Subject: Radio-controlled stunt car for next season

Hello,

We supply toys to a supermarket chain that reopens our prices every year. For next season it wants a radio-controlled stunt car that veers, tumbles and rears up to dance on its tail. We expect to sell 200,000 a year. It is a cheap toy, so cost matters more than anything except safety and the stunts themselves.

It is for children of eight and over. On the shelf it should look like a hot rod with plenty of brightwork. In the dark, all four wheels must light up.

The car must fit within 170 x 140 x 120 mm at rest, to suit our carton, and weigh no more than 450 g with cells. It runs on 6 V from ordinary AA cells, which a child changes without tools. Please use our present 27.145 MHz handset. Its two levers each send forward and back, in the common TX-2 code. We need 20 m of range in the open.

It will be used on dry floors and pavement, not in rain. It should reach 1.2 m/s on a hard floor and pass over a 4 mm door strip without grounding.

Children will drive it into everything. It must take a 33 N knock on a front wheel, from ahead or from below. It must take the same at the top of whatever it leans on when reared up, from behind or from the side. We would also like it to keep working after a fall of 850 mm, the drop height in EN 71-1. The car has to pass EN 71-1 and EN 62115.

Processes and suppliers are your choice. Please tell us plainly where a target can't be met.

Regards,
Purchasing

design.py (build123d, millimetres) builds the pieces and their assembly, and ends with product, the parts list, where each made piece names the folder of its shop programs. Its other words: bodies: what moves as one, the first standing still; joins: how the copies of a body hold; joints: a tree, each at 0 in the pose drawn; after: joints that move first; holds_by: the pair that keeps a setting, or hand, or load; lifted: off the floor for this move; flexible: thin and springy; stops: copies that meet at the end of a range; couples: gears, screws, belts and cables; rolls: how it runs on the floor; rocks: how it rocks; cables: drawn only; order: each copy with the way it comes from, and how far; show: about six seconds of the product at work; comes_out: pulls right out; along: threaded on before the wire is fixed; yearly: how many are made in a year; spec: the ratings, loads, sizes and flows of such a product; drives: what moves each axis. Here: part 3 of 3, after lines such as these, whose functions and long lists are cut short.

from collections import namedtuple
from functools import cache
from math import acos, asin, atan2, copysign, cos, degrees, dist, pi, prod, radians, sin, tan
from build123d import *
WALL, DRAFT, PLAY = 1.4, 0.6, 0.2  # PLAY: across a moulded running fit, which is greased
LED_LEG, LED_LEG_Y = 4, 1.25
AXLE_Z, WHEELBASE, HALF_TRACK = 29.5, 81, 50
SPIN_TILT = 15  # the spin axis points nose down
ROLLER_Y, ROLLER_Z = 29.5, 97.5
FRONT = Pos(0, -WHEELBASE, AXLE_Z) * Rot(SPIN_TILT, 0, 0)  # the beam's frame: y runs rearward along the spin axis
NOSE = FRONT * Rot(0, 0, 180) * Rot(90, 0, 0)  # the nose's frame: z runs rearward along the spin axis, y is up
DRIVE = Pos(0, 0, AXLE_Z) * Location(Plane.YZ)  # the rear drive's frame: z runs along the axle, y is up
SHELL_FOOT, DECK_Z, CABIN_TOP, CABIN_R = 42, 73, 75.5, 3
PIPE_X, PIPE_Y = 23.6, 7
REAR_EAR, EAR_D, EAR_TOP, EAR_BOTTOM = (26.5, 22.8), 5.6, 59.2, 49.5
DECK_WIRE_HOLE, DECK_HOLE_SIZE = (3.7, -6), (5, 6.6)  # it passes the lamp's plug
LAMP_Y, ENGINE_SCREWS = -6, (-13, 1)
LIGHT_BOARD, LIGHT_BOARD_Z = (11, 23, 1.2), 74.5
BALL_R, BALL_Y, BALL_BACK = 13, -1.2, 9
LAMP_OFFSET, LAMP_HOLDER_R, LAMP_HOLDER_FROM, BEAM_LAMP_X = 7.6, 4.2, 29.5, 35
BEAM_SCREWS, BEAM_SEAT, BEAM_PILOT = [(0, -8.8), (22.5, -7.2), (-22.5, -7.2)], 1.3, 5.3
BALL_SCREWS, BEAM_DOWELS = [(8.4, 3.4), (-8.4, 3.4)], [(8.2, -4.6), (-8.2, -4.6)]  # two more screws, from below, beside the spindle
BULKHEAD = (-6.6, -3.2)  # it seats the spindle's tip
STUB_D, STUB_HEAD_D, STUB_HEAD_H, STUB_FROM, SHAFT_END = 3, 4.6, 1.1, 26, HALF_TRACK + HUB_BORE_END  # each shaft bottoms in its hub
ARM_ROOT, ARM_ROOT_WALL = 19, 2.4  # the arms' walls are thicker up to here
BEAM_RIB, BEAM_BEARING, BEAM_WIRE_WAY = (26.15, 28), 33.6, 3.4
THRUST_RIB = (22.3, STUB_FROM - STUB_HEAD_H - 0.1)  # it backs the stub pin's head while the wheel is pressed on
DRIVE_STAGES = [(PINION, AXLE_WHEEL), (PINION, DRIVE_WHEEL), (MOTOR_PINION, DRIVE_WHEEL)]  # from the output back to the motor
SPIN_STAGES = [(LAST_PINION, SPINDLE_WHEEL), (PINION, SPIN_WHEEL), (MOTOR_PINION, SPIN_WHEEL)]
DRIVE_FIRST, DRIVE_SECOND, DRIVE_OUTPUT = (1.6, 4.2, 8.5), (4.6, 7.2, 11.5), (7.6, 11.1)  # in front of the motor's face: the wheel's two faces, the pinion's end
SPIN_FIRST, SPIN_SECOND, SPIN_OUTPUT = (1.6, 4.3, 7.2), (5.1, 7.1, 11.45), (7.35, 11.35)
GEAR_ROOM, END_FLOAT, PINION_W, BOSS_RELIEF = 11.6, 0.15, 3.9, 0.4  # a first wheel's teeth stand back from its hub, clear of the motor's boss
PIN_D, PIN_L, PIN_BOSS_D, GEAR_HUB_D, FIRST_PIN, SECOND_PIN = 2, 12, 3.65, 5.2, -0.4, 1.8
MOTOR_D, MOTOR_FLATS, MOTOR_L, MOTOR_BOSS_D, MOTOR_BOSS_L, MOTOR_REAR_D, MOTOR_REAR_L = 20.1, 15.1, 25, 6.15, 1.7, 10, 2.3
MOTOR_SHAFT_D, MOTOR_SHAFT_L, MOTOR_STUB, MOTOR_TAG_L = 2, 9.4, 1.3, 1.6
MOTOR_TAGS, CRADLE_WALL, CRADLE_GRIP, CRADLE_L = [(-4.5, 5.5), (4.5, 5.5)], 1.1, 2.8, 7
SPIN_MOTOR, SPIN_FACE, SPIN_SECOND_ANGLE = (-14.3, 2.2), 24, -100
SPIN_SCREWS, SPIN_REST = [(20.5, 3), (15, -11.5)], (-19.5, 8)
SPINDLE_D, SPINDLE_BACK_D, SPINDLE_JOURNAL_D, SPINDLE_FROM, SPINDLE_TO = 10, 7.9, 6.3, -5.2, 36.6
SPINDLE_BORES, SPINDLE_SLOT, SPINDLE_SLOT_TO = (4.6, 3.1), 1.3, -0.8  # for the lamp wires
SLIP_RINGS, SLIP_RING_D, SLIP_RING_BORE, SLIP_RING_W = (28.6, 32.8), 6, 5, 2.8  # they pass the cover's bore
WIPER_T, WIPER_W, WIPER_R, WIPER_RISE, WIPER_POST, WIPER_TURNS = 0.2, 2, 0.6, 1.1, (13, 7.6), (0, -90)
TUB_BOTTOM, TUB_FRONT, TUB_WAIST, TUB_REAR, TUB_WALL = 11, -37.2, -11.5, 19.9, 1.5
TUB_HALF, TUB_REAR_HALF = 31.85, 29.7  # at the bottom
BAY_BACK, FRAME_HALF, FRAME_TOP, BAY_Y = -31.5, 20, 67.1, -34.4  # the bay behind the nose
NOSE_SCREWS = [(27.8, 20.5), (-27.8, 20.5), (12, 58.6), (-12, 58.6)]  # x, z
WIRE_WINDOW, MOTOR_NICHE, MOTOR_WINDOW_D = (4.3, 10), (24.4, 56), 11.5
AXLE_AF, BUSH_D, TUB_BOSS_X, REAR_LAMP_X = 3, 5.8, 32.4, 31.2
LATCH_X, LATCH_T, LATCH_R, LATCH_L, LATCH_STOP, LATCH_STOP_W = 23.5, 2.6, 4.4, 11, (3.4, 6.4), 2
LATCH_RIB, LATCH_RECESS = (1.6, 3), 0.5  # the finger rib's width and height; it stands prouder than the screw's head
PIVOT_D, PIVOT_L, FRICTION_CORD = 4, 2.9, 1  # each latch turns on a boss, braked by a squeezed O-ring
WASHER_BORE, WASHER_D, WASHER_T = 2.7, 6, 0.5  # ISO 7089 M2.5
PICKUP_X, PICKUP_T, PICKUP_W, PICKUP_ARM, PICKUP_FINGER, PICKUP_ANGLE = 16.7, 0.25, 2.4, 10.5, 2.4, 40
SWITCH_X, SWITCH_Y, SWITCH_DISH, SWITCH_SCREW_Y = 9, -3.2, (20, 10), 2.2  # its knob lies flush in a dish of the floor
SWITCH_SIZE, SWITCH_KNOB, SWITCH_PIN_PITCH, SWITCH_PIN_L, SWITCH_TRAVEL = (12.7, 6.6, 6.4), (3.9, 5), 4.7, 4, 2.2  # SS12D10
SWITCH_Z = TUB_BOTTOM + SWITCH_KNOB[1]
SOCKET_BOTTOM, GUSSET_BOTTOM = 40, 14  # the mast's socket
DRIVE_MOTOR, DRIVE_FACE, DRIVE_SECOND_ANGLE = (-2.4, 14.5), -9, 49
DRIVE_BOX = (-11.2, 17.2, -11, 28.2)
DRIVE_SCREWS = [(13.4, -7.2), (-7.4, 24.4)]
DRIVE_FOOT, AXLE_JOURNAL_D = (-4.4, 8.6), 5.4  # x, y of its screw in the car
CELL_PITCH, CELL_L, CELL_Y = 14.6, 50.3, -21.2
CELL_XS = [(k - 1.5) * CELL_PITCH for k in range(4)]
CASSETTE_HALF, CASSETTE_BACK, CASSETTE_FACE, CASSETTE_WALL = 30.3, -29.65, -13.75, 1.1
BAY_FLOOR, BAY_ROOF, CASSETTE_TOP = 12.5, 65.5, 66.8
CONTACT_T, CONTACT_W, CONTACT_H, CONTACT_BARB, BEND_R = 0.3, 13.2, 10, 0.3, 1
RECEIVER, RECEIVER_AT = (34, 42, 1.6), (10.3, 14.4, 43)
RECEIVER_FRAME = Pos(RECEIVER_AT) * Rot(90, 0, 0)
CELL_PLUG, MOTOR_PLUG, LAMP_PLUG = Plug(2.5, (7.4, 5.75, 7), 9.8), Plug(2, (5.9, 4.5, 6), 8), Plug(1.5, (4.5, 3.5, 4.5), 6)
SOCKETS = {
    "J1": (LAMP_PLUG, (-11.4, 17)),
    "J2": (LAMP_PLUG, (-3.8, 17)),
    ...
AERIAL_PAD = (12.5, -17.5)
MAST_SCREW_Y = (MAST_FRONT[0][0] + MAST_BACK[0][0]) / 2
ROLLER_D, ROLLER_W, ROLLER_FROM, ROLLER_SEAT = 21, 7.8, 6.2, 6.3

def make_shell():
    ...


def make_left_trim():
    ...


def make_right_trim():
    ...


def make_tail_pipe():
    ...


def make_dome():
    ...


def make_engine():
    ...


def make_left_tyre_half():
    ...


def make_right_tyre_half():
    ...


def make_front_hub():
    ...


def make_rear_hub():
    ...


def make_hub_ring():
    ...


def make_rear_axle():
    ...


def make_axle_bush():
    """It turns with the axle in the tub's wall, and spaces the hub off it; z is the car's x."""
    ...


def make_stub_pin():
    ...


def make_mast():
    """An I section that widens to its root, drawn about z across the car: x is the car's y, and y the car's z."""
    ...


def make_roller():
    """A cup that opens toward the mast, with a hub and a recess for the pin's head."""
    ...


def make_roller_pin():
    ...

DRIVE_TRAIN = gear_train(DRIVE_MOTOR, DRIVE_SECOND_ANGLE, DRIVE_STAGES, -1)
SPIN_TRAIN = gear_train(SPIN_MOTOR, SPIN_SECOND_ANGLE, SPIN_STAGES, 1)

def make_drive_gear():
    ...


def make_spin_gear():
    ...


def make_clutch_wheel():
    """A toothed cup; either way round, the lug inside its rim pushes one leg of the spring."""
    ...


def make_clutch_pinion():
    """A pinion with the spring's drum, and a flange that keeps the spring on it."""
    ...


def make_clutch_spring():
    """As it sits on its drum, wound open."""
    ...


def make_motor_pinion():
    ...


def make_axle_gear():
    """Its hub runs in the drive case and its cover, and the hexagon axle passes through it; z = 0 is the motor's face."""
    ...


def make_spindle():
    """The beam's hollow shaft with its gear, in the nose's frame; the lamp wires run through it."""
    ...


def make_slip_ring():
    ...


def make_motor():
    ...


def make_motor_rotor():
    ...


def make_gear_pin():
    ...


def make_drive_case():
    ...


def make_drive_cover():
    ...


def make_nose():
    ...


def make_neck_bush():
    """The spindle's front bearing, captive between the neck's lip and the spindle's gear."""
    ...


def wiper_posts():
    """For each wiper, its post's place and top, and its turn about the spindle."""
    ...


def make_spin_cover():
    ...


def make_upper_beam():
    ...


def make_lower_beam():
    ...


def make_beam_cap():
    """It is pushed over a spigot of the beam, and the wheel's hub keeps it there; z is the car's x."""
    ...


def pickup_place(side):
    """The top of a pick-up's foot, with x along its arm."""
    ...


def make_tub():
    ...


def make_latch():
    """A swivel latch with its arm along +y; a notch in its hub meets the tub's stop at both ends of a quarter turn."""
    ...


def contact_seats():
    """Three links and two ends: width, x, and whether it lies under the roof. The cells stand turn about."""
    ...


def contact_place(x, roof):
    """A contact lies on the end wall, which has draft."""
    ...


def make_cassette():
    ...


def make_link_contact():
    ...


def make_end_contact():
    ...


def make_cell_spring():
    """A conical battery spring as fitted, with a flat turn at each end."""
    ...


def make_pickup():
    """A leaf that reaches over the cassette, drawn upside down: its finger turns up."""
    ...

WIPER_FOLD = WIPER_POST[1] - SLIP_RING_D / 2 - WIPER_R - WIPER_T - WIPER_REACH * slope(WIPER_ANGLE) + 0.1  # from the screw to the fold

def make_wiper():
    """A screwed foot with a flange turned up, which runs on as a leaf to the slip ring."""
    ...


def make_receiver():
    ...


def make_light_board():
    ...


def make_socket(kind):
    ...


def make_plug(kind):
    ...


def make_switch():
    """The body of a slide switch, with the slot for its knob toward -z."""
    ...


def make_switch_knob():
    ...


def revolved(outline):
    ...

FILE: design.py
def make_o_ring():
    with BuildPart() as ring:
        Torus((PIVOT_D + FRICTION_CORD) / 2, FRICTION_CORD / 2)
    return ring.part


def make_washer():
    return revolved([(WASHER_BORE / 2, 0), (WASHER_D / 2, 0), (WASHER_D / 2, WASHER_T), (WASHER_BORE / 2, WASHER_T)])


def make_cell():
    return revolved([(0, 0), (6.75, 0), (7.15, 0.5), (7.15, 48.6), (6.75, 49.1), (2.55, 49.1), (2.55, CELL_L), (0, CELL_L)])


def make_led():
    with BuildPart() as led:
        Cylinder(2.5, 8.6, align=(Align.CENTER, Align.CENTER, Align.MIN))
        fillet(led.edges().sort_by(Axis.Z)[-1], 2.4)
        Cylinder(2.9, 1, align=(Align.CENTER, Align.CENTER, Align.MIN))
        Box(2 * LED_LEG_Y + 0.5, 0.5, LED_LEG, align=(Align.CENTER, Align.CENTER, Align.MAX))
    return led.part


def make_screw(length=6):
    """A 2.3 pan-head screw for plastics."""
    with BuildPart() as screw:
        add(revolved([(0, -length), (0.25, -length), (1.15, 1.84 - length), (1.15, 0), (2.2, 0), (2.2, 1.1), (1.45, 1.9), (0, 1.9)]))
        with Locations((0, 0, 1.9)):
            Box(2.2, 0.5, 1.8, mode=Mode.SUBTRACT)
            Box(0.5, 2.2, 1.8, mode=Mode.SUBTRACT)
    return screw.part


# ======== Places
FLIP = Rot(0, 180, 0)
SIDES = (1, -1)  # left, right
ALONG_X = Location(Plane.YZ)
WHEELS = [(Pos(side * HALF_TRACK, y, AXLE_Z) * ALONG_X, side) for y in (0, -WHEELBASE) for side in SIDES]
TRAINS = [(DRIVE * Pos(0, 0, DRIVE_FACE), DRIVE_TRAIN, 90), (NOSE * Pos(0, 0, SPIN_FACE), SPIN_TRAIN, 0)]
MOTORS = [frame * Pos(*train[2][0]) * Rot(0, 0, turn) for frame, train, turn in TRAINS]
WIPERS = [NOSE * Pos(*place, top) * Rot(0, 0, turn) for place, top, turn in wiper_posts()]
SOCKET_PLACES = {name: RECEIVER_FRAME * Pos(*at, RECEIVER[2]) for name, (_, at) in SOCKETS.items()}
SWITCH_AT, SWITCH_WASHER = Pos(SWITCH_X, SWITCH_Y, SWITCH_Z), Pos(SWITCH_X, SWITCH_SCREW_Y, SWITCH_Z + SWITCH_SIZE[2])


def outward(side):
    return ALONG_X if side > 0 else ALONG_X * FLIP


def on_shaft(drive, stage, depth):
    """The place of a train's second gear (stage 0), first gear (1) or motor pinion (2), so far in front of the motor's face."""
    frame, train, _ = TRAINS[drive]
    return frame * Pos(*train[stage][0], -depth) * Rot(0, 0, train[stage][1])


def sockets_for(kind):
    return [place for name, place in SOCKET_PLACES.items() if SOCKETS[name][0] == kind]


def screw_at(point, way, frame=Location()):
    """A screw whose head bears at the point, with its shank along the way."""
    return frame * Location(Plane(point, z_dir=-Vector(way)))


SCREWS = [
    *[screw_at((*p, DRIVE_FACE - GEAR_ROOM - WALL), (0, 0, 1), DRIVE) for p in DRIVE_SCREWS],  # 1, 2: rear gear cover
    screw_at((*DRIVE_FOOT, AXLE_Z + DRIVE_BOX[2] + 0.2 + WALL), (0, 0, -1)),  # 3: its foot
    *[screw_at((*p, SPIN_FACE), (0, 0, -1), NOSE) for p in SPIN_SCREWS],  # 4, 5: spin gear cover
    *[screw_at((x, TUB_FRONT - WALL, z), (0, 1, 0)) for x, z in NOSE_SCREWS],  # 6 to 9: nose
    *[screw_at((*p, BEAM_SEAT), (0, 0, -1), FRONT) for p in BEAM_SCREWS],  # 10 to 12: beam
    screw_at((0, BAY_Y, FRAME_TOP - WALL), (0, 0, 1)),  # 13: front of the shell
    screw_at((0, MAST_SCREW_Y, SOCKET_BOTTOM), (0, 0, 1)),  # 14: mast
    *[screw_at((*p, -BEAM_SEAT), (0, 0, 1), FRONT) for p in BALL_SCREWS],  # 15, 16: ball
]
SHORT_SCREWS = [*[place * Pos(0, 0, WIPER_T) for place in WIPERS], *[pickup_place(side) for side in SIDES], SWITCH_WASHER * Pos(0, 0, WASHER_T)]
LONG_SCREWS = [
    *[screw_at((side * REAR_EAR[0], REAR_EAR[1], EAR_BOTTOM), (0, 0, 1)) for side in SIDES],  # 1, 2: rear of the shell
    *[screw_at((side * LATCH_X, BAY_Y, TUB_BOTTOM - PIVOT_L - WASHER_T), (0, 0, 1)) for side in SIDES],  # 3, 4: latches
]
WASHERS = [*[Pos(side * LATCH_X, BAY_Y, TUB_BOTTOM - PIVOT_L - WASHER_T) for side in SIDES], SWITCH_WASHER]
LAMPS = [
    *[FRONT * Pos(side * BEAM_LAMP_X, 0, LAMP_OFFSET) * outward(side) for side in SIDES],
    *[Pos(side * REAR_LAMP_X, 0, AXLE_Z + LAMP_OFFSET) * outward(side) for side in SIDES],
    Pos(0, LAMP_Y, LIGHT_BOARD_Z + LIGHT_BOARD[2] + LED_LEG) * Rot(0, 0, 90),
]
CELLS = [Pos(x, CELL_Y, BAY_FLOOR + CONTACT_T + CELL_L) * FLIP if k % 2 else Pos(x, CELL_Y, BAY_ROOF - CONTACT_T - CELL_L) for k, x in enumerate(CELL_XS)]
CONTACTS = [contact_place(x, roof) for _, x, roof in contact_seats()]
SPRINGS = [contact_place(x, k % 2) * Pos(0, 0, CONTACT_T) for k, x in enumerate(CELL_XS)]


if __name__ == "__main__":
    left_half, right_half, ring, pinion, pin = make_left_tyre_half(), make_right_tyre_half(), make_hub_ring(), make_motor_pinion(), make_gear_pin()
    front_hub, rear_hub, drive_gear, spring, pipe = make_front_hub(), make_rear_hub(), make_drive_gear(), make_cell_spring(), make_tail_pipe()
    motor, rotor, led, cell, washer = make_motor(), make_motor_rotor(), make_led(), make_cell(), make_washer()
    screw, short_screw, long_screw, engine_screw = make_screw(6), make_screw(5), make_screw(8), make_screw(10)
    assembly = Compound(children=[
        Location() * make_tub(),  # Tub-1
        Location() * make_shell(),  # Shell-1
        Location() * make_left_trim(),  # Left trim-1
        Location() * make_right_trim(),  # Right trim-1
        *[Pos(side * PIPE_X, PIPE_Y, CABIN_TOP) * pipe for side in SIDES],  # Tail pipe
        Location() * make_dome(),  # Dome-1
        Location() * make_engine(),  # Mock engine-1
        ALONG_X * make_mast(),  # Mast-1
        *[Pos(side * ROLLER_FROM, ROLLER_Y, ROLLER_Z) * outward(side) * make_roller() for side in SIDES],  # Roller
        *[Pos(side * (ROLLER_FROM + ROLLER_SEAT + 0.2), ROLLER_Y, ROLLER_Z) * outward(-side) * make_roller_pin() for side in SIDES],  # Roller pin
        *[place * left_half for place, side in WHEELS],  # Left tyre half
        *[place * FLIP * right_half for place, side in WHEELS],  # Right tyre half
        *[(place if side > 0 else place * FLIP) * rear_hub for place, side in WHEELS[:2]],  # Rear hub
        *[(place if side > 0 else place * FLIP) * front_hub for place, side in WHEELS[2:]],  # Front hub
        *[(place * FLIP if side > 0 else place) * ring for place, side in WHEELS],  # Hub ring
        DRIVE * make_rear_axle(),  # Rear axle-1
        *[Pos(0, 0, AXLE_Z) * outward(side) * make_axle_bush() for side in SIDES],  # Axle bush
        DRIVE * make_drive_case(),  # Drive case-1
        DRIVE * make_drive_cover(),  # Drive cover-1
        TRAINS[0][0] * make_axle_gear(),  # Axle gear-1
        *[on_shaft(0, stage, depth) * drive_gear for stage, depth in ((1, DRIVE_FIRST[0]), (0, DRIVE_SECOND[0]))],  # Drive gear
        NOSE * make_nose(),  # Nose-1
        NOSE * make_neck_bush(),  # Neck bush-1
        NOSE * make_spin_cover(),  # Spin gear cover-1
        NOSE * make_spindle(),  # Spindle-1
        on_shaft(1, 0, SPIN_SECOND[0]) * make_spin_gear(),  # Spin gear-1
        on_shaft(1, 1, SPIN_FIRST[0]) * make_clutch_wheel(),  # Clutch wheel-1
        on_shaft(1, 1, SPIN_FIRST[0]) * make_clutch_pinion(),  # Clutch pinion-1
        on_shaft(1, 1, SPIN_FIRST[0]) * make_clutch_spring(),  # Clutch spring-1
        *[on_shaft(drive, stage, depth + PIN_L) * pin for drive in (0, 1) for stage, depth in ((1, FIRST_PIN), (0, SECOND_PIN))],  # Gear pin
        *[on_shaft(drive, 2, MOTOR_BOSS_L + 0.15) * pinion for drive in (0, 1)],  # Motor pinion
        *[place * motor for place in MOTORS],  # Motor
        *[place * rotor for place in MOTORS],  # Motor rotor
        *[NOSE * Pos(0, 0, z) * make_slip_ring() for z in SLIP_RINGS],  # Slip ring
        *[place * make_wiper() for place in WIPERS],  # Wiper
        FRONT * make_upper_beam(),  # Upper beam-1
        FRONT * make_lower_beam(),  # Lower beam-1
        *[FRONT * Pos(side * STUB_FROM, 0, 0) * outward(side) * make_stub_pin() for side in SIDES],  # Stub pin
        *[FRONT * outward(side) * make_beam_cap() for side in SIDES],  # Beam cap
        *[place * led for place in LAMPS],  # LED
        Pos(0, LAMP_Y, LIGHT_BOARD_Z) * make_light_board(),  # Light board-1
        RECEIVER_FRAME * make_receiver(),  # Receiver-1
        *[place * make_socket(CELL_PLUG) for place in sockets_for(CELL_PLUG)],  # Cell socket
        *[place * make_plug(CELL_PLUG) for place in sockets_for(CELL_PLUG)],  # Cell plug
        *[place * make_socket(MOTOR_PLUG) for place in sockets_for(MOTOR_PLUG)],  # Socket
        *[place * make_plug(MOTOR_PLUG) for place in sockets_for(MOTOR_PLUG)],  # Plug
        *[place * make_socket(LAMP_PLUG) for place in sockets_for(LAMP_PLUG)],  # Lamp socket
        *[place * make_plug(LAMP_PLUG) for place in sockets_for(LAMP_PLUG)],  # Lamp plug
        *[pickup_place(side) * Rot(180, 0, 0) * make_pickup() for side in SIDES],  # Pick-up
        Location() * make_cassette(),  # Cassette-1
        *[place * make_link_contact() for place in CONTACTS[:3]],  # Link contact
        *[place * make_end_contact() for place in CONTACTS[3:]],  # End contact
        *[place * spring for place in SPRINGS],  # Cell spring
        *[place * cell for place in CELLS],  # Cell
        SWITCH_AT * make_switch(),  # Switch-1
        SWITCH_AT * Pos(SWITCH_TRAVEL / 2, 0, 0) * make_switch_knob(),  # Switch knob-1
        *[Pos(side * LATCH_X, BAY_Y, TUB_BOTTOM) * make_latch() for side in SIDES],  # Latch
        *[Pos(side * LATCH_X, BAY_Y, TUB_BOTTOM - (LATCH_T - LATCH_RECESS + PIVOT_L) / 2) * make_o_ring() for side in SIDES],  # O-ring
        *[place * washer for place in WASHERS],  # Washer
        *[place * screw for place in SCREWS],  # Screw
        *[place * short_screw for place in SHORT_SCREWS],  # Short screw
        *[place * long_screw for place in LONG_SCREWS],  # Long screw
        *[screw_at((0, y, DECK_Z - WALL - 1.2), (0, 0, 1)) * engine_screw for y in ENGINE_SCREWS],  # Engine screw
    ])


# ======== The product
def xyz(point, frame=Location()):
    return [round(v, 3) for v in (frame * Pos(point)).position]


def copies(name, *numbers):
    return [f"{name}-{n}" for n in numbers]


def made(folder, material, finish, **more):
    return {"folder": folder, "material": material, "finish": finish, **more}


def hinge(name, on, at, axis, **more):
    return {"name": name, "type": "hinge", "on": on, "moves": name, "at": at, "axis": axis, **more}


def meshing(follows, drive, stage, *between):
    return {"follows": follows, "drive": drive, "ratio": -stage[1].teeth / stage[0].teeth, "between": list(between)}


def put(names, way, travel, **more):
    return {"put": [names] if isinstance(names, str) else names, "from": way, "travel": travel, **more}


def against(way):
    return [-v for v in way]


def wheel(n):
    return [f"Left tyre half-{n}", f"Right tyre half-{n}", f"Hub ring-{n}", f"Rear hub-{n}" if n < 3 else f"Front hub-{n - 2}"]


def wheel_joins(n):
    left, right, ring, hub = wheel(n)
    outer, inner = (left, right) if n % 2 else (right, left)
    return [[left, right, "glue"], [hub, outer, "glue"], [ring, inner, "glue"], [hub, "Rear axle-1" if n < 3 else f"Stub pin-{n - 2}", "press"]]


def wheel_steps(n):
    left, right, ring, hub = wheel(n)
    out = LEFT if n % 2 else RIGHT
    steps = [{"put": [left]}, put(right, RIGHT, 15), put(hub, out, 30), put(ring, against(out), 12)]
    return [{"group": f"wheel {n}", "steps": steps}, put(f"@wheel {n}", out, 25)]


def contact_steps(n, plate):
    steps = [{"put": [plate]}, put(f"Cell spring-{n}", UP if n % 2 else DOWN, 5)]
    return [{"group": f"contact {n}", "steps": steps}, put(f"@contact {n}", BACK, 16)]


LEFT, RIGHT, UP, DOWN, AHEAD, BACK = [1, 0, 0], [-1, 0, 0], [0, 0, 1], [0, 0, -1], [0, -1, 0], [0, 1, 0]
SPIN_AXIS = [0, cos(radians(SPIN_TILT)), sin(radians(SPIN_TILT))]
BEAM_UP = [0, -SPIN_AXIS[2], SPIN_AXIS[1]]
BLACK, SILVER, WHITE, NYLON, CONTACT = "black plastic", "silver paint", "white plastic", "#efe6c8 plastic", "nickel"
MOTOR_NAME = "130 brushed DC motor 6 V, 18750 rpm, 5.3 mN m and 2 A at stall, with knurled shaft, 100 nF and PTC stall guard"
SWITCH_NAME = "slide switch SS12D10, SPDT, 3 A"
PLATES = [*copies("Link contact", 1, 2, 3), *copies("End contact", 1, 2)]
SPRUNG_PLATES = [*copies("Link contact", 1, 2, 3), "End contact-2"]  # at each cell's minus end
SOCKET_COPIES = ["Cell socket-1", *copies("Socket", 1, 2), *copies("Lamp socket", 1, 2, 3)]
PLUG_COPIES = ["Cell plug-1", *copies("Plug", 1, 2), *copies("Lamp plug", 1, 2, 3)]
KNOCK = 33  # N: ten times the car's weight
WHEELIE = round(degrees(atan2(ROLLER_Z - AXLE_Z, ROLLER_Y) + asin((AXLE_Z - ROLLER_D / 2) / dist((ROLLER_Y, ROLLER_Z), (0, AXLE_Z)))) - 0.5)

DRIVE_RATIO, SPIN_RATIO = (prod(driven.teeth / driver.teeth for driver, driven in stages) for stages in (DRIVE_STAGES, SPIN_STAGES))
MOTOR_STALL, MOTOR_RATED, MOTOR_SPEED = 0.0053, 0.0013, 18750 * 6  # N m, N m, degrees a second

POWER_WIRE, LAMP_WIRE, BEAM_WIRE = 1, 0.7, 0.5  # over the insulation: 26, 30 and 32 AWG
OVER_CASSETTE, UNDER_DECK, OVER_GEARS, OVER_FLOOR, SLACK_LOOP = 68.6, 70.2, 58.8, 17, 65.4  # the heights at which the wires are dressed
BEHIND_CASSETTE, WINDOW_X = CASSETTE_FACE + 2.5, sum(WIRE_WINDOW) / 2 - 0.2


def wire(d, colour, corners, body="chassis", frame=Location()):
    """A wire that runs straight between its corners, and bends there at a little over three diameters."""
    points = [(frame * Pos(c)).position for c in corners]
    ways = [(b - a).normalized() for a, b in zip(points, points[1:])]
    run = [(points[0], ways[0])]
    for corner, before, after in zip(points[1:], ways, ways[1:]):
        reach = 3.3 * d * tan(radians(before.get_angle(after)) / 2)
        run += [(corner - before * reach, before), (corner + after * reach, after)]
    run.append((points[-1], ways[-1]))
    return {"d": d, "finish": f"{colour} plastic", "through": [[body, xyz(p), xyz(way)] for p, way in run]}


def from_plug(name, pole, run):
    """A wire's first two corners: it leaves pole -1 or 1 of a plug toward the front."""
    kind, _ = SOCKETS[name]
    x, y, z = xyz((pole * kind.pitch / 2, 0, kind.top), SOCKET_PLACES[name])
    return [(x, y, z), (x, y - run, z)]


def lamp_wires():
    """From J1 to the wipers, from J2 to the light board with a loop that lets the shell be lifted aside, and from J6 through both rear LEDs."""
    wires = []
    for pole, colour, drop, wiper in ((-1, "yellow", 50, WIPERS[0]), (1, "white", 42, WIPERS[1])):
        x, y = pole - WINDOW_X, -WIPER_FOLD - WIPER_R - WIPER_T / 2
        flange = [xyz((1.5, y, WIPER_RISE + WIPER_W + up), wiper) for up in (7, 0)]
        wires.append(wire(LAMP_WIRE, colour, [*from_plug("J1", pole, 8), (x, BEHIND_CASSETTE, OVER_CASSETTE), (x, BAY_Y, OVER_CASSETTE), (x, BAY_Y, drop), *flange]))
        pad = DECK_WIRE_HOLE[0], DECK_WIRE_HOLE[1] - pole
        start, z, far = from_plug("J2", pole, 5), SLACK_LOOP + pole / 2, 6 - TUB_REAR_HALF
        loop = [(start[1][0], start[1][1], z), (far, 6, z), (far, -2, z), (pad[0] - 9, -2, z), (*pad, z)]
        wires.append(wire(LAMP_WIRE, colour, [*start, *loop, (*pad, LIGHT_BOARD_Z)]))
    flank = REAR_LAMP_X - 6.6
    leg = lambda side, y: [(side * x, y, AXLE_Z + LAMP_OFFSET) for x in (flank, REAR_LAMP_X - LED_LEG)]
    start = from_plug("J6", 1, 5.5)
    wires.append(wire(LAMP_WIRE, "white", [*start, (start[0][0], LED_LEG_Y, AXLE_Z + LAMP_OFFSET), leg(1, LED_LEG_Y)[1]]))
    wires.append(wire(LAMP_WIRE, "yellow", [*from_plug("J6", -1, 5), (flank - 6, -4.5, OVER_GEARS), (-flank, -4.5, OVER_GEARS), *leg(-1, LED_LEG_Y)]))
    wires.append(wire(LAMP_WIRE, "orange", [*leg(1, -LED_LEG_Y)[::-1], *[(x, -6.5, OVER_GEARS) for x in (flank, -flank)], *leg(-1, -LED_LEG_Y)]))
    return wires


def power_wires():
    """From J3 to the spin motor, and from J5 to the drive motor."""
    wires = []
    for pole, colour, drop, (u, v) in ((-1, "blue", 50.8, MOTOR_TAGS[1]), (1, "green", 53.2, MOTOR_TAGS[0])):
        start, x = from_plug("J3", pole, 7), WINDOW_X + 0.4 + pole
        over = [(start[0][0], BEHIND_CASSETTE, OVER_CASSETTE), (x, CELL_Y - 4.5, OVER_CASSETTE), (x, BAY_Y, OVER_CASSETTE)]
        wires.append(wire(POWER_WIRE, colour, [*start, *over, (x, BAY_Y, drop), xyz((u, v + 0.5, MOTOR_L + 1), MOTORS[1])]))
        tag = [xyz((u, v, MOTOR_L + out), MOTORS[0]) for out in (6.5 + pole / 2, MOTOR_TAG_L)]
        wires.append(wire(POWER_WIRE, colour, [*from_plug("J5", pole, 4.2 - pole), *tag]))
    return wires


def aerial():
    """A wire tacked round the inside of the tub with hot-melt; its far end is open."""
    x, y, z = xyz((*AERIAL_PAD, RECEIVER[2]), RECEIVER_FRAME)
    side, ahead, back = TUB_REAR_HALF - 3.5, TUB_WAIST + 2, RECEIVER_AT[1]
    floor = [(*corner, OVER_FLOOR) for corner in ((side, y - 6), (side, ahead), (-side, ahead), (-side, back))]
    return wire(LAMP_WIRE, "black", [(x, y, z), (x, y - 6, z), *floor, (-side, back, CASSETTE_TOP - 1)])


def beam_wires():
    """From each slip ring through the spindle to an LED, and the link between the two, which passes over the spindle."""
    beside = (BULKHEAD[1] + SPINDLE_SLOT_TO) / 2
    along_arm = ((ARM_ROOT - 2, -beside), (THRUST_RIB[0] - 1, BEAM_WIRE_WAY), (BEAM_RIB[1] + 1, BEAM_WIRE_WAY))
    to_lamp = lambda side, way: [*[(side * x, way * y, 0) for x, y in along_arm], *[(side * (BEAM_LAMP_X - 3.5), way * LED_LEG_Y, z) for z in (4, LAMP_OFFSET - 0.25)]]
    over = lambda side: [(side * (BALL_R - 2), -1, 1), (side * 4, -1, SPINDLE_D / 2 + 1.5)]
    wires = []
    for side, ring, colour in zip((-1, 1), SLIP_RINGS, ("yellow", "white")):
        corners = [(side * SLIP_RING_BORE / 2, ring + 2.2, 0), (side * 0.5, ring - 0.6, 0), (side * 0.5, beside, 0), *to_lamp(side, -1)]
        wires.append(wire(BEAM_WIRE, colour, corners, "beam", FRONT))
    return [*wires, wire(BEAM_WIRE, "orange", [*to_lamp(1, 1)[::-1], *over(1), *over(-1)[::-1], *to_lamp(-1, 1)], "beam", FRONT)]


def supply_wires():
    """From the right pick-up down behind the well to the switch and on to J4, and from the left pick-up straight to J4."""
    behind, across = BEHIND_CASSETTE + 0.4, CELL_Y + 2
    leaf = lambda side: xyz((4.5, 0, POWER_WIRE / 2 - 0.1), pickup_place(side))
    common, on = (xyz((x, -0.6, SWITCH_SIZE[2] + SWITCH_PIN_L - 1), SWITCH_AT) for x in (0, SWITCH_PIN_PITCH))
    plus, minus = from_plug("J4", -1, 0)[0], from_plug("J4", 1, 5)
    feed = [leaf(-1), (-PICKUP_X - 2, across, UNDER_DECK), (SWITCH_X, across, UNDER_DECK), (SWITCH_X, behind, UNDER_DECK), (SWITCH_X, behind, common[2]), common]
    switched = [on, (on[0], behind, on[2]), (on[0], behind, AXLE_Z + 4), (plus[0], behind, plus[2] - 8), (plus[0], behind, plus[2]), plus]
    back = [*minus, *[(PICKUP_X + 3, y, UNDER_DECK) for y in (BEHIND_CASSETTE + 2, across)], leaf(1)]
    return [wire(POWER_WIRE, colour, corners) for colour, corners in (("red", feed), ("red", switched), ("black", back))]


product = {
    "name": "Twister radio-controlled stunt car",
    "yearly": 200000,
    "pieces": {
        "Tub": made("tub", "ABS", BLACK),
        "Shell": made("shell", "ABS", "#1a22b4 paint"),
        "Left trim": made("left_trim", "ABS", SILVER),
        "Right trim": made("right_trim", "ABS", SILVER),
        "Tail pipe": made("tail_pipe", "ABS", SILVER),
        "Dome": made("dome", "PC", "clear"),
        "Mock engine": made("engine", "ABS", "chrome"),
        "Mast": made("mast", "PA6", BLACK),
        "Roller": made("roller", "PC", "clear"),
        "Roller pin": made("roller_pin", "cold-heading steel C10C", "nickel"),
        "Left tyre half": made("left_tyre_half", "PVC", "clear"),
        "Right tyre half": made("right_tyre_half", "PVC", "clear"),
        "Rear hub": made("rear_hub", "ABS", WHITE),  # ABS takes the tyre's solvent cement
        "Front hub": made("front_hub", "ABS", WHITE),
        "Hub ring": made("hub_ring", "ABS", WHITE),
        "Rear axle": made("rear_axle", "steel C45", "nickel"),
        "Axle bush": made("axle_bush", "acetal (POM)", WHITE),
        "Drive case": made("drive_case", "acetal (POM)", BLACK),
        "Drive cover": made("drive_cover", "acetal (POM)", BLACK),
        "Axle gear": made("axle_gear", "PA6", NYLON),
        "Drive gear": made("drive_gear", "acetal (POM)", WHITE),
        "Nose": made("nose", "ABS", BLACK),
        "Neck bush": made("neck_bush", "acetal (POM)", BLACK),
        "Spin gear cover": made("spin_cover", "acetal (POM)", BLACK),
        "Spindle": made("spindle", "PA6", NYLON),
        "Spin gear": made("spin_gear", "acetal (POM)", WHITE),
        "Clutch wheel": made("clutch_wheel", "acetal (POM)", WHITE),
        "Clutch pinion": made("clutch_pinion", "PA6", NYLON),
        "Clutch spring": made("clutch_spring", "spring steel", "steel", flexible=True),
        "Motor pinion": made("motor_pinion", "PA6", NYLON),
        "Slip ring": made("slip_ring", "brass C260", "brass"),
        "Wiper": made("wiper", "phosphor bronze", "bronze", flexible=True),
        "Upper beam": made("upper_beam", "PA6", BLACK),
        "Lower beam": made("lower_beam", "PA6", BLACK),
        "Beam cap": made("beam_cap", "PA6", "#ddd68a plastic"),
        "Stub pin": made("stub_pin", "cold-heading steel C10C", "nickel"),
        "Light board": made("light_board", "FR4", "green"),
        "Receiver": made("receiver", "FR4", "green"),
        "Pick-up": made("pickup", "phosphor bronze", CONTACT, flexible=True),
        "Cassette": made("cassette", "ABS", BLACK),
        "Link contact": made("link_contact", "steel DC01", CONTACT),
        "End contact": made("end_contact", "steel DC01", CONTACT),
        "Latch": made("latch", "ABS", BLACK),
        "Motor": {"bought": MOTOR_NAME, "finish": "zinc steel", "material": "steel", "grams": 12},
        "Motor rotor": {"bought": MOTOR_NAME, "finish": "steel", "material": "steel", "grams": 5},
        "Switch": {"bought": SWITCH_NAME, "finish": "nickel", "material": "steel", "grams": 1.2},
        "Switch knob": {"bought": SWITCH_NAME, "finish": BLACK, "material": "PA6", "grams": 0.15},
        "Cell socket": {"bought": "JST B2B-XH-A socket, 2 poles, 3 A", "finish": WHITE, "material": "PA6", "grams": 0.25},
        "Cell plug": {"bought": "JST XHP-2 keyed plug, 2 poles, 3 A", "finish": WHITE, "material": "PA6", "grams": 0.25},
        "Lamp socket": {"bought": "JST B2B-ZR socket, 2 poles, 1 A", "finish": WHITE, "material": "PA6", "grams": 0.08},
        "Lamp plug": {"bought": "JST ZHR-2 keyed plug, 2 poles, 1 A", "finish": WHITE, "material": "PA6", "grams": 0.06},
        "Socket": {"bought": "JST B2B-PH-K socket, 2 poles, 2 A", "finish": WHITE, "material": "PA6", "grams": 0.15},
        "Plug": {"bought": "JST PHR-2 keyed plug, 2 poles, 2 A", "finish": WHITE, "material": "PA6", "grams": 0.15},
        "Gear pin": {"bought": "ISO2338 2x12"},
        "LED": {"bought": "LED 5", "finish": "clear"},
        "Cell": {"bought": "CELL AA", "grams": 23},
        "Cell spring": {"bought": "conical AA battery spring, nickel-plated wire 0.6, free length 6", "finish": CONTACT, "material": "spring steel", "grams": 0.18, "flexible": True},
        "O-ring": {"bought": "ORING 4x1"},
        "Washer": {"bought": "ISO7089 M2.5"},
        "Screw": {"bought": "TAPPING 2.3x6", "finish": "blackened steel"},
        "Short screw": {"bought": "TAPPING 2.3x5"},
        "Long screw": {"bought": "TAPPING 2.3x8", "finish": "blackened steel"},
        "Engine screw": {"bought": "TAPPING 2.3x10"},
    },
    "bodies": {
        "chassis": ["Tub-1"],
        "rear axle": ["Rear axle-1", "Axle gear-1", *copies("Axle bush", 1, 2), *wheel(1), *wheel(2)],
        "drive second gear": ["Drive gear-2"],
        "drive first gear": ["Drive gear-1"],
        "drive rotor": ["Motor rotor-1", "Motor pinion-1"],
        "beam": ["Upper beam-1", "Lower beam-1", "Spindle-1", *copies("Beam cap", 1, 2), *copies("Slip ring", 1, 2), *copies("LED", 1, 2), *copies("Screw", 10, 11, 12, 15, 16)],
        "spin second gear": ["Spin gear-1"],
        "spin first gear": ["Clutch pinion-1", "Clutch wheel-1", "Clutch spring-1"],
        "spin rotor": ["Motor rotor-2", "Motor pinion-2"],
        "left front wheel": ["Stub pin-1", *wheel(3)],
        "right front wheel": ["Stub pin-2", *wheel(4)],
        "left roller": ["Roller-1"],
        "right roller": ["Roller-2"],
        "left latch": ["Latch-1"],
        "right latch": ["Latch-2"],
        "cassette": ["Cassette-1", *copies("Cell", 1, 2, 3, 4), *PLATES, *copies("Cell spring", 1, 2, 3, 4)],
        "switch": ["Switch knob-1"],
    },
    "joins": [
        *[[piece, "Shell-1", "glue"] for piece in ("Left trim-1", "Right trim-1", "Tail pipe-1", "Tail pipe-2")],
        ["Dome-1", "Shell-1", "snap"],
        *[[cap, half, "press"] for cap in copies("Beam cap", 1, 2) for half in ("Upper beam-1", "Lower beam-1")],
        *[join for n in (1, 2, 3, 4) for join in wheel_joins(n)],
        *[[pin, "Mast-1", "press"] for pin in copies("Roller pin", 1, 2)],
        *[[f"Gear pin-{n}", "Drive cover-1" if n < 3 else "Nose-1", "press"] for n in (1, 2, 3, 4)],
        *[[f"Motor pinion-{n}", f"Motor rotor-{n}", "press"] for n in (1, 2)],
        ["Clutch spring-1", "Clutch pinion-1", "clamp"],
        ["Neck bush-1", "Nose-1", "press"],
        ["Motor-1", "Drive case-1", "press"],
        ["Motor-2", "Spin gear cover-1", "press"],
        *[[ring, "Spindle-1", "glue"] for ring in copies("Slip ring", 1, 2)],
        *[[f"LED-{n}", "Upper beam-1" if n < 3 else "Tub-1", "glue"] for n in (1, 2, 3, 4)],
        ["LED-5", "Light board-1", "solder"],
        *[[socket, "Receiver-1", "solder"] for socket in SOCKET_COPIES],
        *[[plug, socket, "press"] for plug, socket in zip(PLUG_COPIES, SOCKET_COPIES)],  # a friction lock, undone by hand
        *[[plate, "Cassette-1", "press"] for plate in PLATES],
        *[[f"Cell spring-{n}", plate, "solder"] for n, plate in enumerate(SPRUNG_PLATES, 1)],
    ],
    "joints": [
        hinge("rear axle", "chassis", [0, 0, AXLE_Z], LEFT),
        hinge("beam", "chassis", xyz((0, 0, 0), FRONT), SPIN_AXIS),
        *[hinge(f"{name} {part}", "chassis", xyz((0, 0, 0), on_shaft(drive, stage, depth)), axis) for drive, name, axis in ((0, "drive", LEFT), (1, "spin", SPIN_AXIS)) for stage, part, depth in ((0, "second gear", 8), (1, "first gear", 5), (2, "rotor", 3))],
        *[hinge(f"{name} front wheel", "beam", [side * BEAM_BEARING, -WHEELBASE, AXLE_Z], LEFT) for side, name in zip(SIDES, ("left", "right"))],
        *[hinge(f"{name} roller", "chassis", [side * (ROLLER_FROM + 3), ROLLER_Y, ROLLER_Z], LEFT) for side, name in zip(SIDES, ("left", "right"))],
        *[hinge(f"{name} latch", "chassis", [side * LATCH_X, BAY_Y, TUB_BOTTOM], DOWN, range=[0, 90], holds_by=[f"O-ring-{n}", f"Latch-{n}"]) for n, side, name in zip((1, 2), SIDES, ("left", "right"))],
        {"name": "cassette", "type": "slide", "on": "chassis", "moves": "cassette", "at": [0, CELL_Y, AXLE_Z], "axis": DOWN, "range": [0, 58], "after": {"left latch": 90, "right latch": 90}, "comes_out": True, "lifted": True, "holds_by": ["Latch-1", "Cassette-1"]},
        {"name": "switch", "type": "slide", "on": "chassis", "moves": "switch", "at": xyz((0, 0, 1), SWITCH_AT), "axis": RIGHT, "range": [0, SWITCH_TRAVEL], "holds_by": ["Switch knob-1", "Switch-1"]},
    ],
    "stops": [
        *[{"joint": f"{name} latch", "at": at, "between": [f"Latch-{n}", "Tub-1"]} for n, name in ((1, "left"), (2, "right")) for at in (0, 90)],
        {"joint": "cassette", "at": 0, "between": ["Cassette-1", "Tub-1"]},
        *[{"joint": "switch", "at": at, "between": ["Switch knob-1", "Switch-1"]} for at in (0, SWITCH_TRAVEL)],
    ],
    "couples": [
        meshing("drive second gear", "rear axle", DRIVE_STAGES[0], "Drive gear-2", "Axle gear-1"),
        meshing("drive first gear", "drive second gear", DRIVE_STAGES[1], "Drive gear-1", "Drive gear-2"),
        meshing("drive rotor", "drive first gear", DRIVE_STAGES[2], "Motor pinion-1", "Drive gear-1"),
        meshing("spin second gear", "beam", SPIN_STAGES[0], "Spin gear-1", "Spindle-1"),
        meshing("spin first gear", "spin second gear", SPIN_STAGES[1], "Clutch pinion-1", "Spin gear-1"),
        meshing("spin rotor", "spin first gear", SPIN_STAGES[2], "Motor pinion-2", "Clutch wheel-1"),
    ],
    "drives": [
        {"joint": joint, "by": [f"Motor-{n}", f"Motor rotor-{n}"], "rated": round(MOTOR_RATED * ratio * share, 3), "peak": round(MOTOR_STALL * ratio * share, 3), "speed": round(MOTOR_SPEED / ratio), "brake": False}
        for n, joint, ratio, share in ((1, "rear axle", DRIVE_RATIO, 0.7), (2, "beam", SPIN_RATIO, 0.65))
    ],
    "rolls": {"along": AHEAD, "wheels": [[joint, *wheel(n)[:2]] for joint, n in (("rear axle", 1), ("rear axle", 2), ("left front wheel", 3), ("right front wheel", 4))], "driven_by": "rear axle"},
    "rocks": {"axis": RIGHT, "centre": [0, 0, AXLE_Z], "range": [0, WHEELIE]},
    # Supply: one rail, 6 V from four AA cells: 1 A in use, 2.5 A as they sag with both motors stalled.
    # The string ends at two plates, on which the pick-ups press; then come the 3 A slide switch, the 3 A plug J4, a 1.5 A resettable fuse and a MOSFET against reversed cells.
    # A 3 V zener rail on the receiver, 10 mA, feeds the radio stage and the decoder; without a signal both bridges are off.
    # Drive motor: MOSFET bridge Q6 to Q9 with gate drivers Q14 and Q15, 4 A, plug J5. Spin motor: bridge Q2 to Q5 with Q12 and Q13, 4 A, plug J3. No brakes, encoders, sensors or fans.
    # Each lamp socket has its own 120 ohm resistor, so that no lamp is harmed in another's socket.
    # Red beam LEDs in series, 15 mA: J1, wipers, slip rings. Amber rear LEDs in series, 15 mA: J6. Blue dome LED, 11 mA: J2, light board.
    "cables": [*supply_wires(), *power_wires(), *lamp_wires(), *beam_wires(), aerial()],
    "order": [
        {"put": ["Tub-1"]},
        put(["Switch-1", "Switch knob-1"], UP, 50),
        put("Washer-3", UP, 40),
        put("Short screw-5", UP, 45),
        {"group": "drive unit", "steps": [
            {"put": ["Drive cover-1"]},
            put(copies("Gear pin", 1, 2), LEFT, 15),
            put("Axle gear-1", LEFT, 20),
            put("Drive gear-2", LEFT, 20),
            put("Drive gear-1", LEFT, 20),
            put("Drive case-1", LEFT, 20),
            put(copies("Screw", 1, 2), RIGHT, 10),
            {"group": "drive motor", "steps": [{"put": ["Motor-1", "Motor rotor-1"]}, put("Motor pinion-1", RIGHT, 10)]},
            put("@drive motor", LEFT, 20),
        ]},
        put("@drive unit", UP, 55),
        put("Screw-3", UP, 50),
        put("Rear axle-1", LEFT, 90),
        put(["Axle bush-1", "LED-3"], LEFT, 25),
        put(["Axle bush-2", "LED-4"], RIGHT, 25),
        {"group": "nose", "steps": [
            {"put": ["Nose-1"]},
            put("Neck bush-1", SPIN_AXIS, 45),
            put(copies("Gear pin", 3, 4), SPIN_AXIS, 45),
            {"group": "spindle", "steps": [{"put": ["Spindle-1"]}, put("Slip ring-1", SPIN_AXIS, 12), put("Slip ring-2", SPIN_AXIS, 12)]},  # wired on the bench
            put("@spindle", SPIN_AXIS, 60),
            put("Spin gear-1", SPIN_AXIS, 45),
            {"group": "clutch", "steps": [{"put": ["Clutch pinion-1"]}, put("Clutch spring-1", SPIN_AXIS, 5), put("Clutch wheel-1", SPIN_AXIS, 8)]},
            put("@clutch", SPIN_AXIS, 45),
            put("Spin gear cover-1", SPIN_AXIS, 35),
            put(copies("Screw", 4, 5), SPIN_AXIS, 35),
            {"put": ["Wiper-1"], "path": [[0.8 * v for v in BEAM_UP], [25 * v for v in SPIN_AXIS]]},
            {"put": ["Wiper-2"], "path": [[-0.8, 0, 0], [25 * v for v in SPIN_AXIS]]},
            put(copies("Short screw", 1, 2), SPIN_AXIS, 30),
            {"group": "spin motor", "steps": [{"put": ["Motor-2", "Motor rotor-2"]}, put("Motor pinion-2", against(SPIN_AXIS), 10)]},
            put("@spin motor", SPIN_AXIS, 40),
        ]},
        put("@nose", AHEAD, 15),
        put(copies("Screw", 6, 7, 8, 9), AHEAD, 45),
        put(copies("Pick-up", 1, 2), UP, 8),
        put(copies("Short screw", 3, 4), UP, 10),
        {"group": "receiver", "steps": [{"put": ["Receiver-1"]}, put(SOCKET_COPIES, AHEAD, 8), put(PLUG_COPIES, AHEAD, 8)]},
        put("@receiver", UP, 50),
        {"group": "lower beam", "steps": [{"put": ["Lower beam-1"]}, put(copies("Stub pin", 1, 2), BEAM_UP, 8)]},
        put("@lower beam", against(BEAM_UP), 30),
        {"group": "upper beam", "steps": [{"put": ["Upper beam-1"]}, put("LED-1", LEFT, 10), put("LED-2", RIGHT, 10)]},
        put("@upper beam", BEAM_UP, 25),
        put(copies("Screw", 10, 11, 12), BEAM_UP, 25),
        put(copies("Screw", 15, 16), against(BEAM_UP), 25),
        put("Beam cap-1", LEFT, 18),
        put("Beam cap-2", RIGHT, 18),
        {"group": "mast", "steps": [{"put": ["Mast-1"]}, put("Roller-1", LEFT, 10), put("Roller pin-1", LEFT, 15), put("Roller-2", RIGHT, 10), put("Roller pin-2", RIGHT, 15)]},
        {"group": "shell", "steps": [
            {"put": ["Shell-1"]},
            put(["Left trim-1", "Right trim-1", *copies("Tail pipe", 1, 2)], UP, 35),
            {"group": "lamp", "steps": [{"put": ["Light board-1"]}, put("LED-5", UP, 8)]},
            put("@lamp", UP, 10),
            put("Mock engine-1", UP, 20),
            put(copies("Engine screw", 1, 2), DOWN, 40),
            put("Dome-1", UP, 22),
        ]},
        put("@shell", UP, 30),
        put(["Screw-13", *copies("Long screw", 1, 2)], DOWN, 65),
        put("@mast", UP, 55),
        put("Screw-14", DOWN, 35),
        *[step for n in (1, 2, 3, 4) for step in wheel_steps(n)],
        {"group": "cassette", "steps": [
            {"put": ["Cassette-1"]},
            *[step for n, plate in enumerate(SPRUNG_PLATES, 1) for step in contact_steps(n, plate)],
            put([plate for plate in PLATES if plate not in SPRUNG_PLATES], BACK, 16),
            *[put(cell, BACK, 18) for cell in copies("Cell", 1, 2, 3, 4)],
        ]},
        put("@cassette", DOWN, 62),
        put(copies("Latch", 1, 2), DOWN, 8),
        put(copies("O-ring", 1, 2), DOWN, 8),
        put(copies("Washer", 1, 2), DOWN, 8),
        put(copies("Long screw", 3, 4), DOWN, 12),
    ],
    "show": [
        {"light": True, "seconds": 0.3},
        {"move": {"rear axle": 360}, "seconds": 1.2},
        {"move": {"rock": WHEELIE}, "seconds": 0.8},
        {"move": {"beam": 720}, "seconds": 2, "steady": True},
        {"move": {"rock": 0}, "seconds": 0.7},
        {"move": {"rear axle": 0}, "seconds": 1},
    ],
    "spec": {"size": [120, 150, 110], "grams": 340, "volts": 6, "loads": [
        *[{"on": "Mast-1", "newtons": KNOCK, "way": way, "at": [0, ROLLER_Y, ROLLER_Z]} for way in (AHEAD, LEFT)],
        *[{"on": "Stub pin-1", "newtons": KNOCK, "way": way, "at": [HALF_TRACK, -WHEELBASE, AXLE_Z]} for way in (UP, BACK)],
    ]},
}
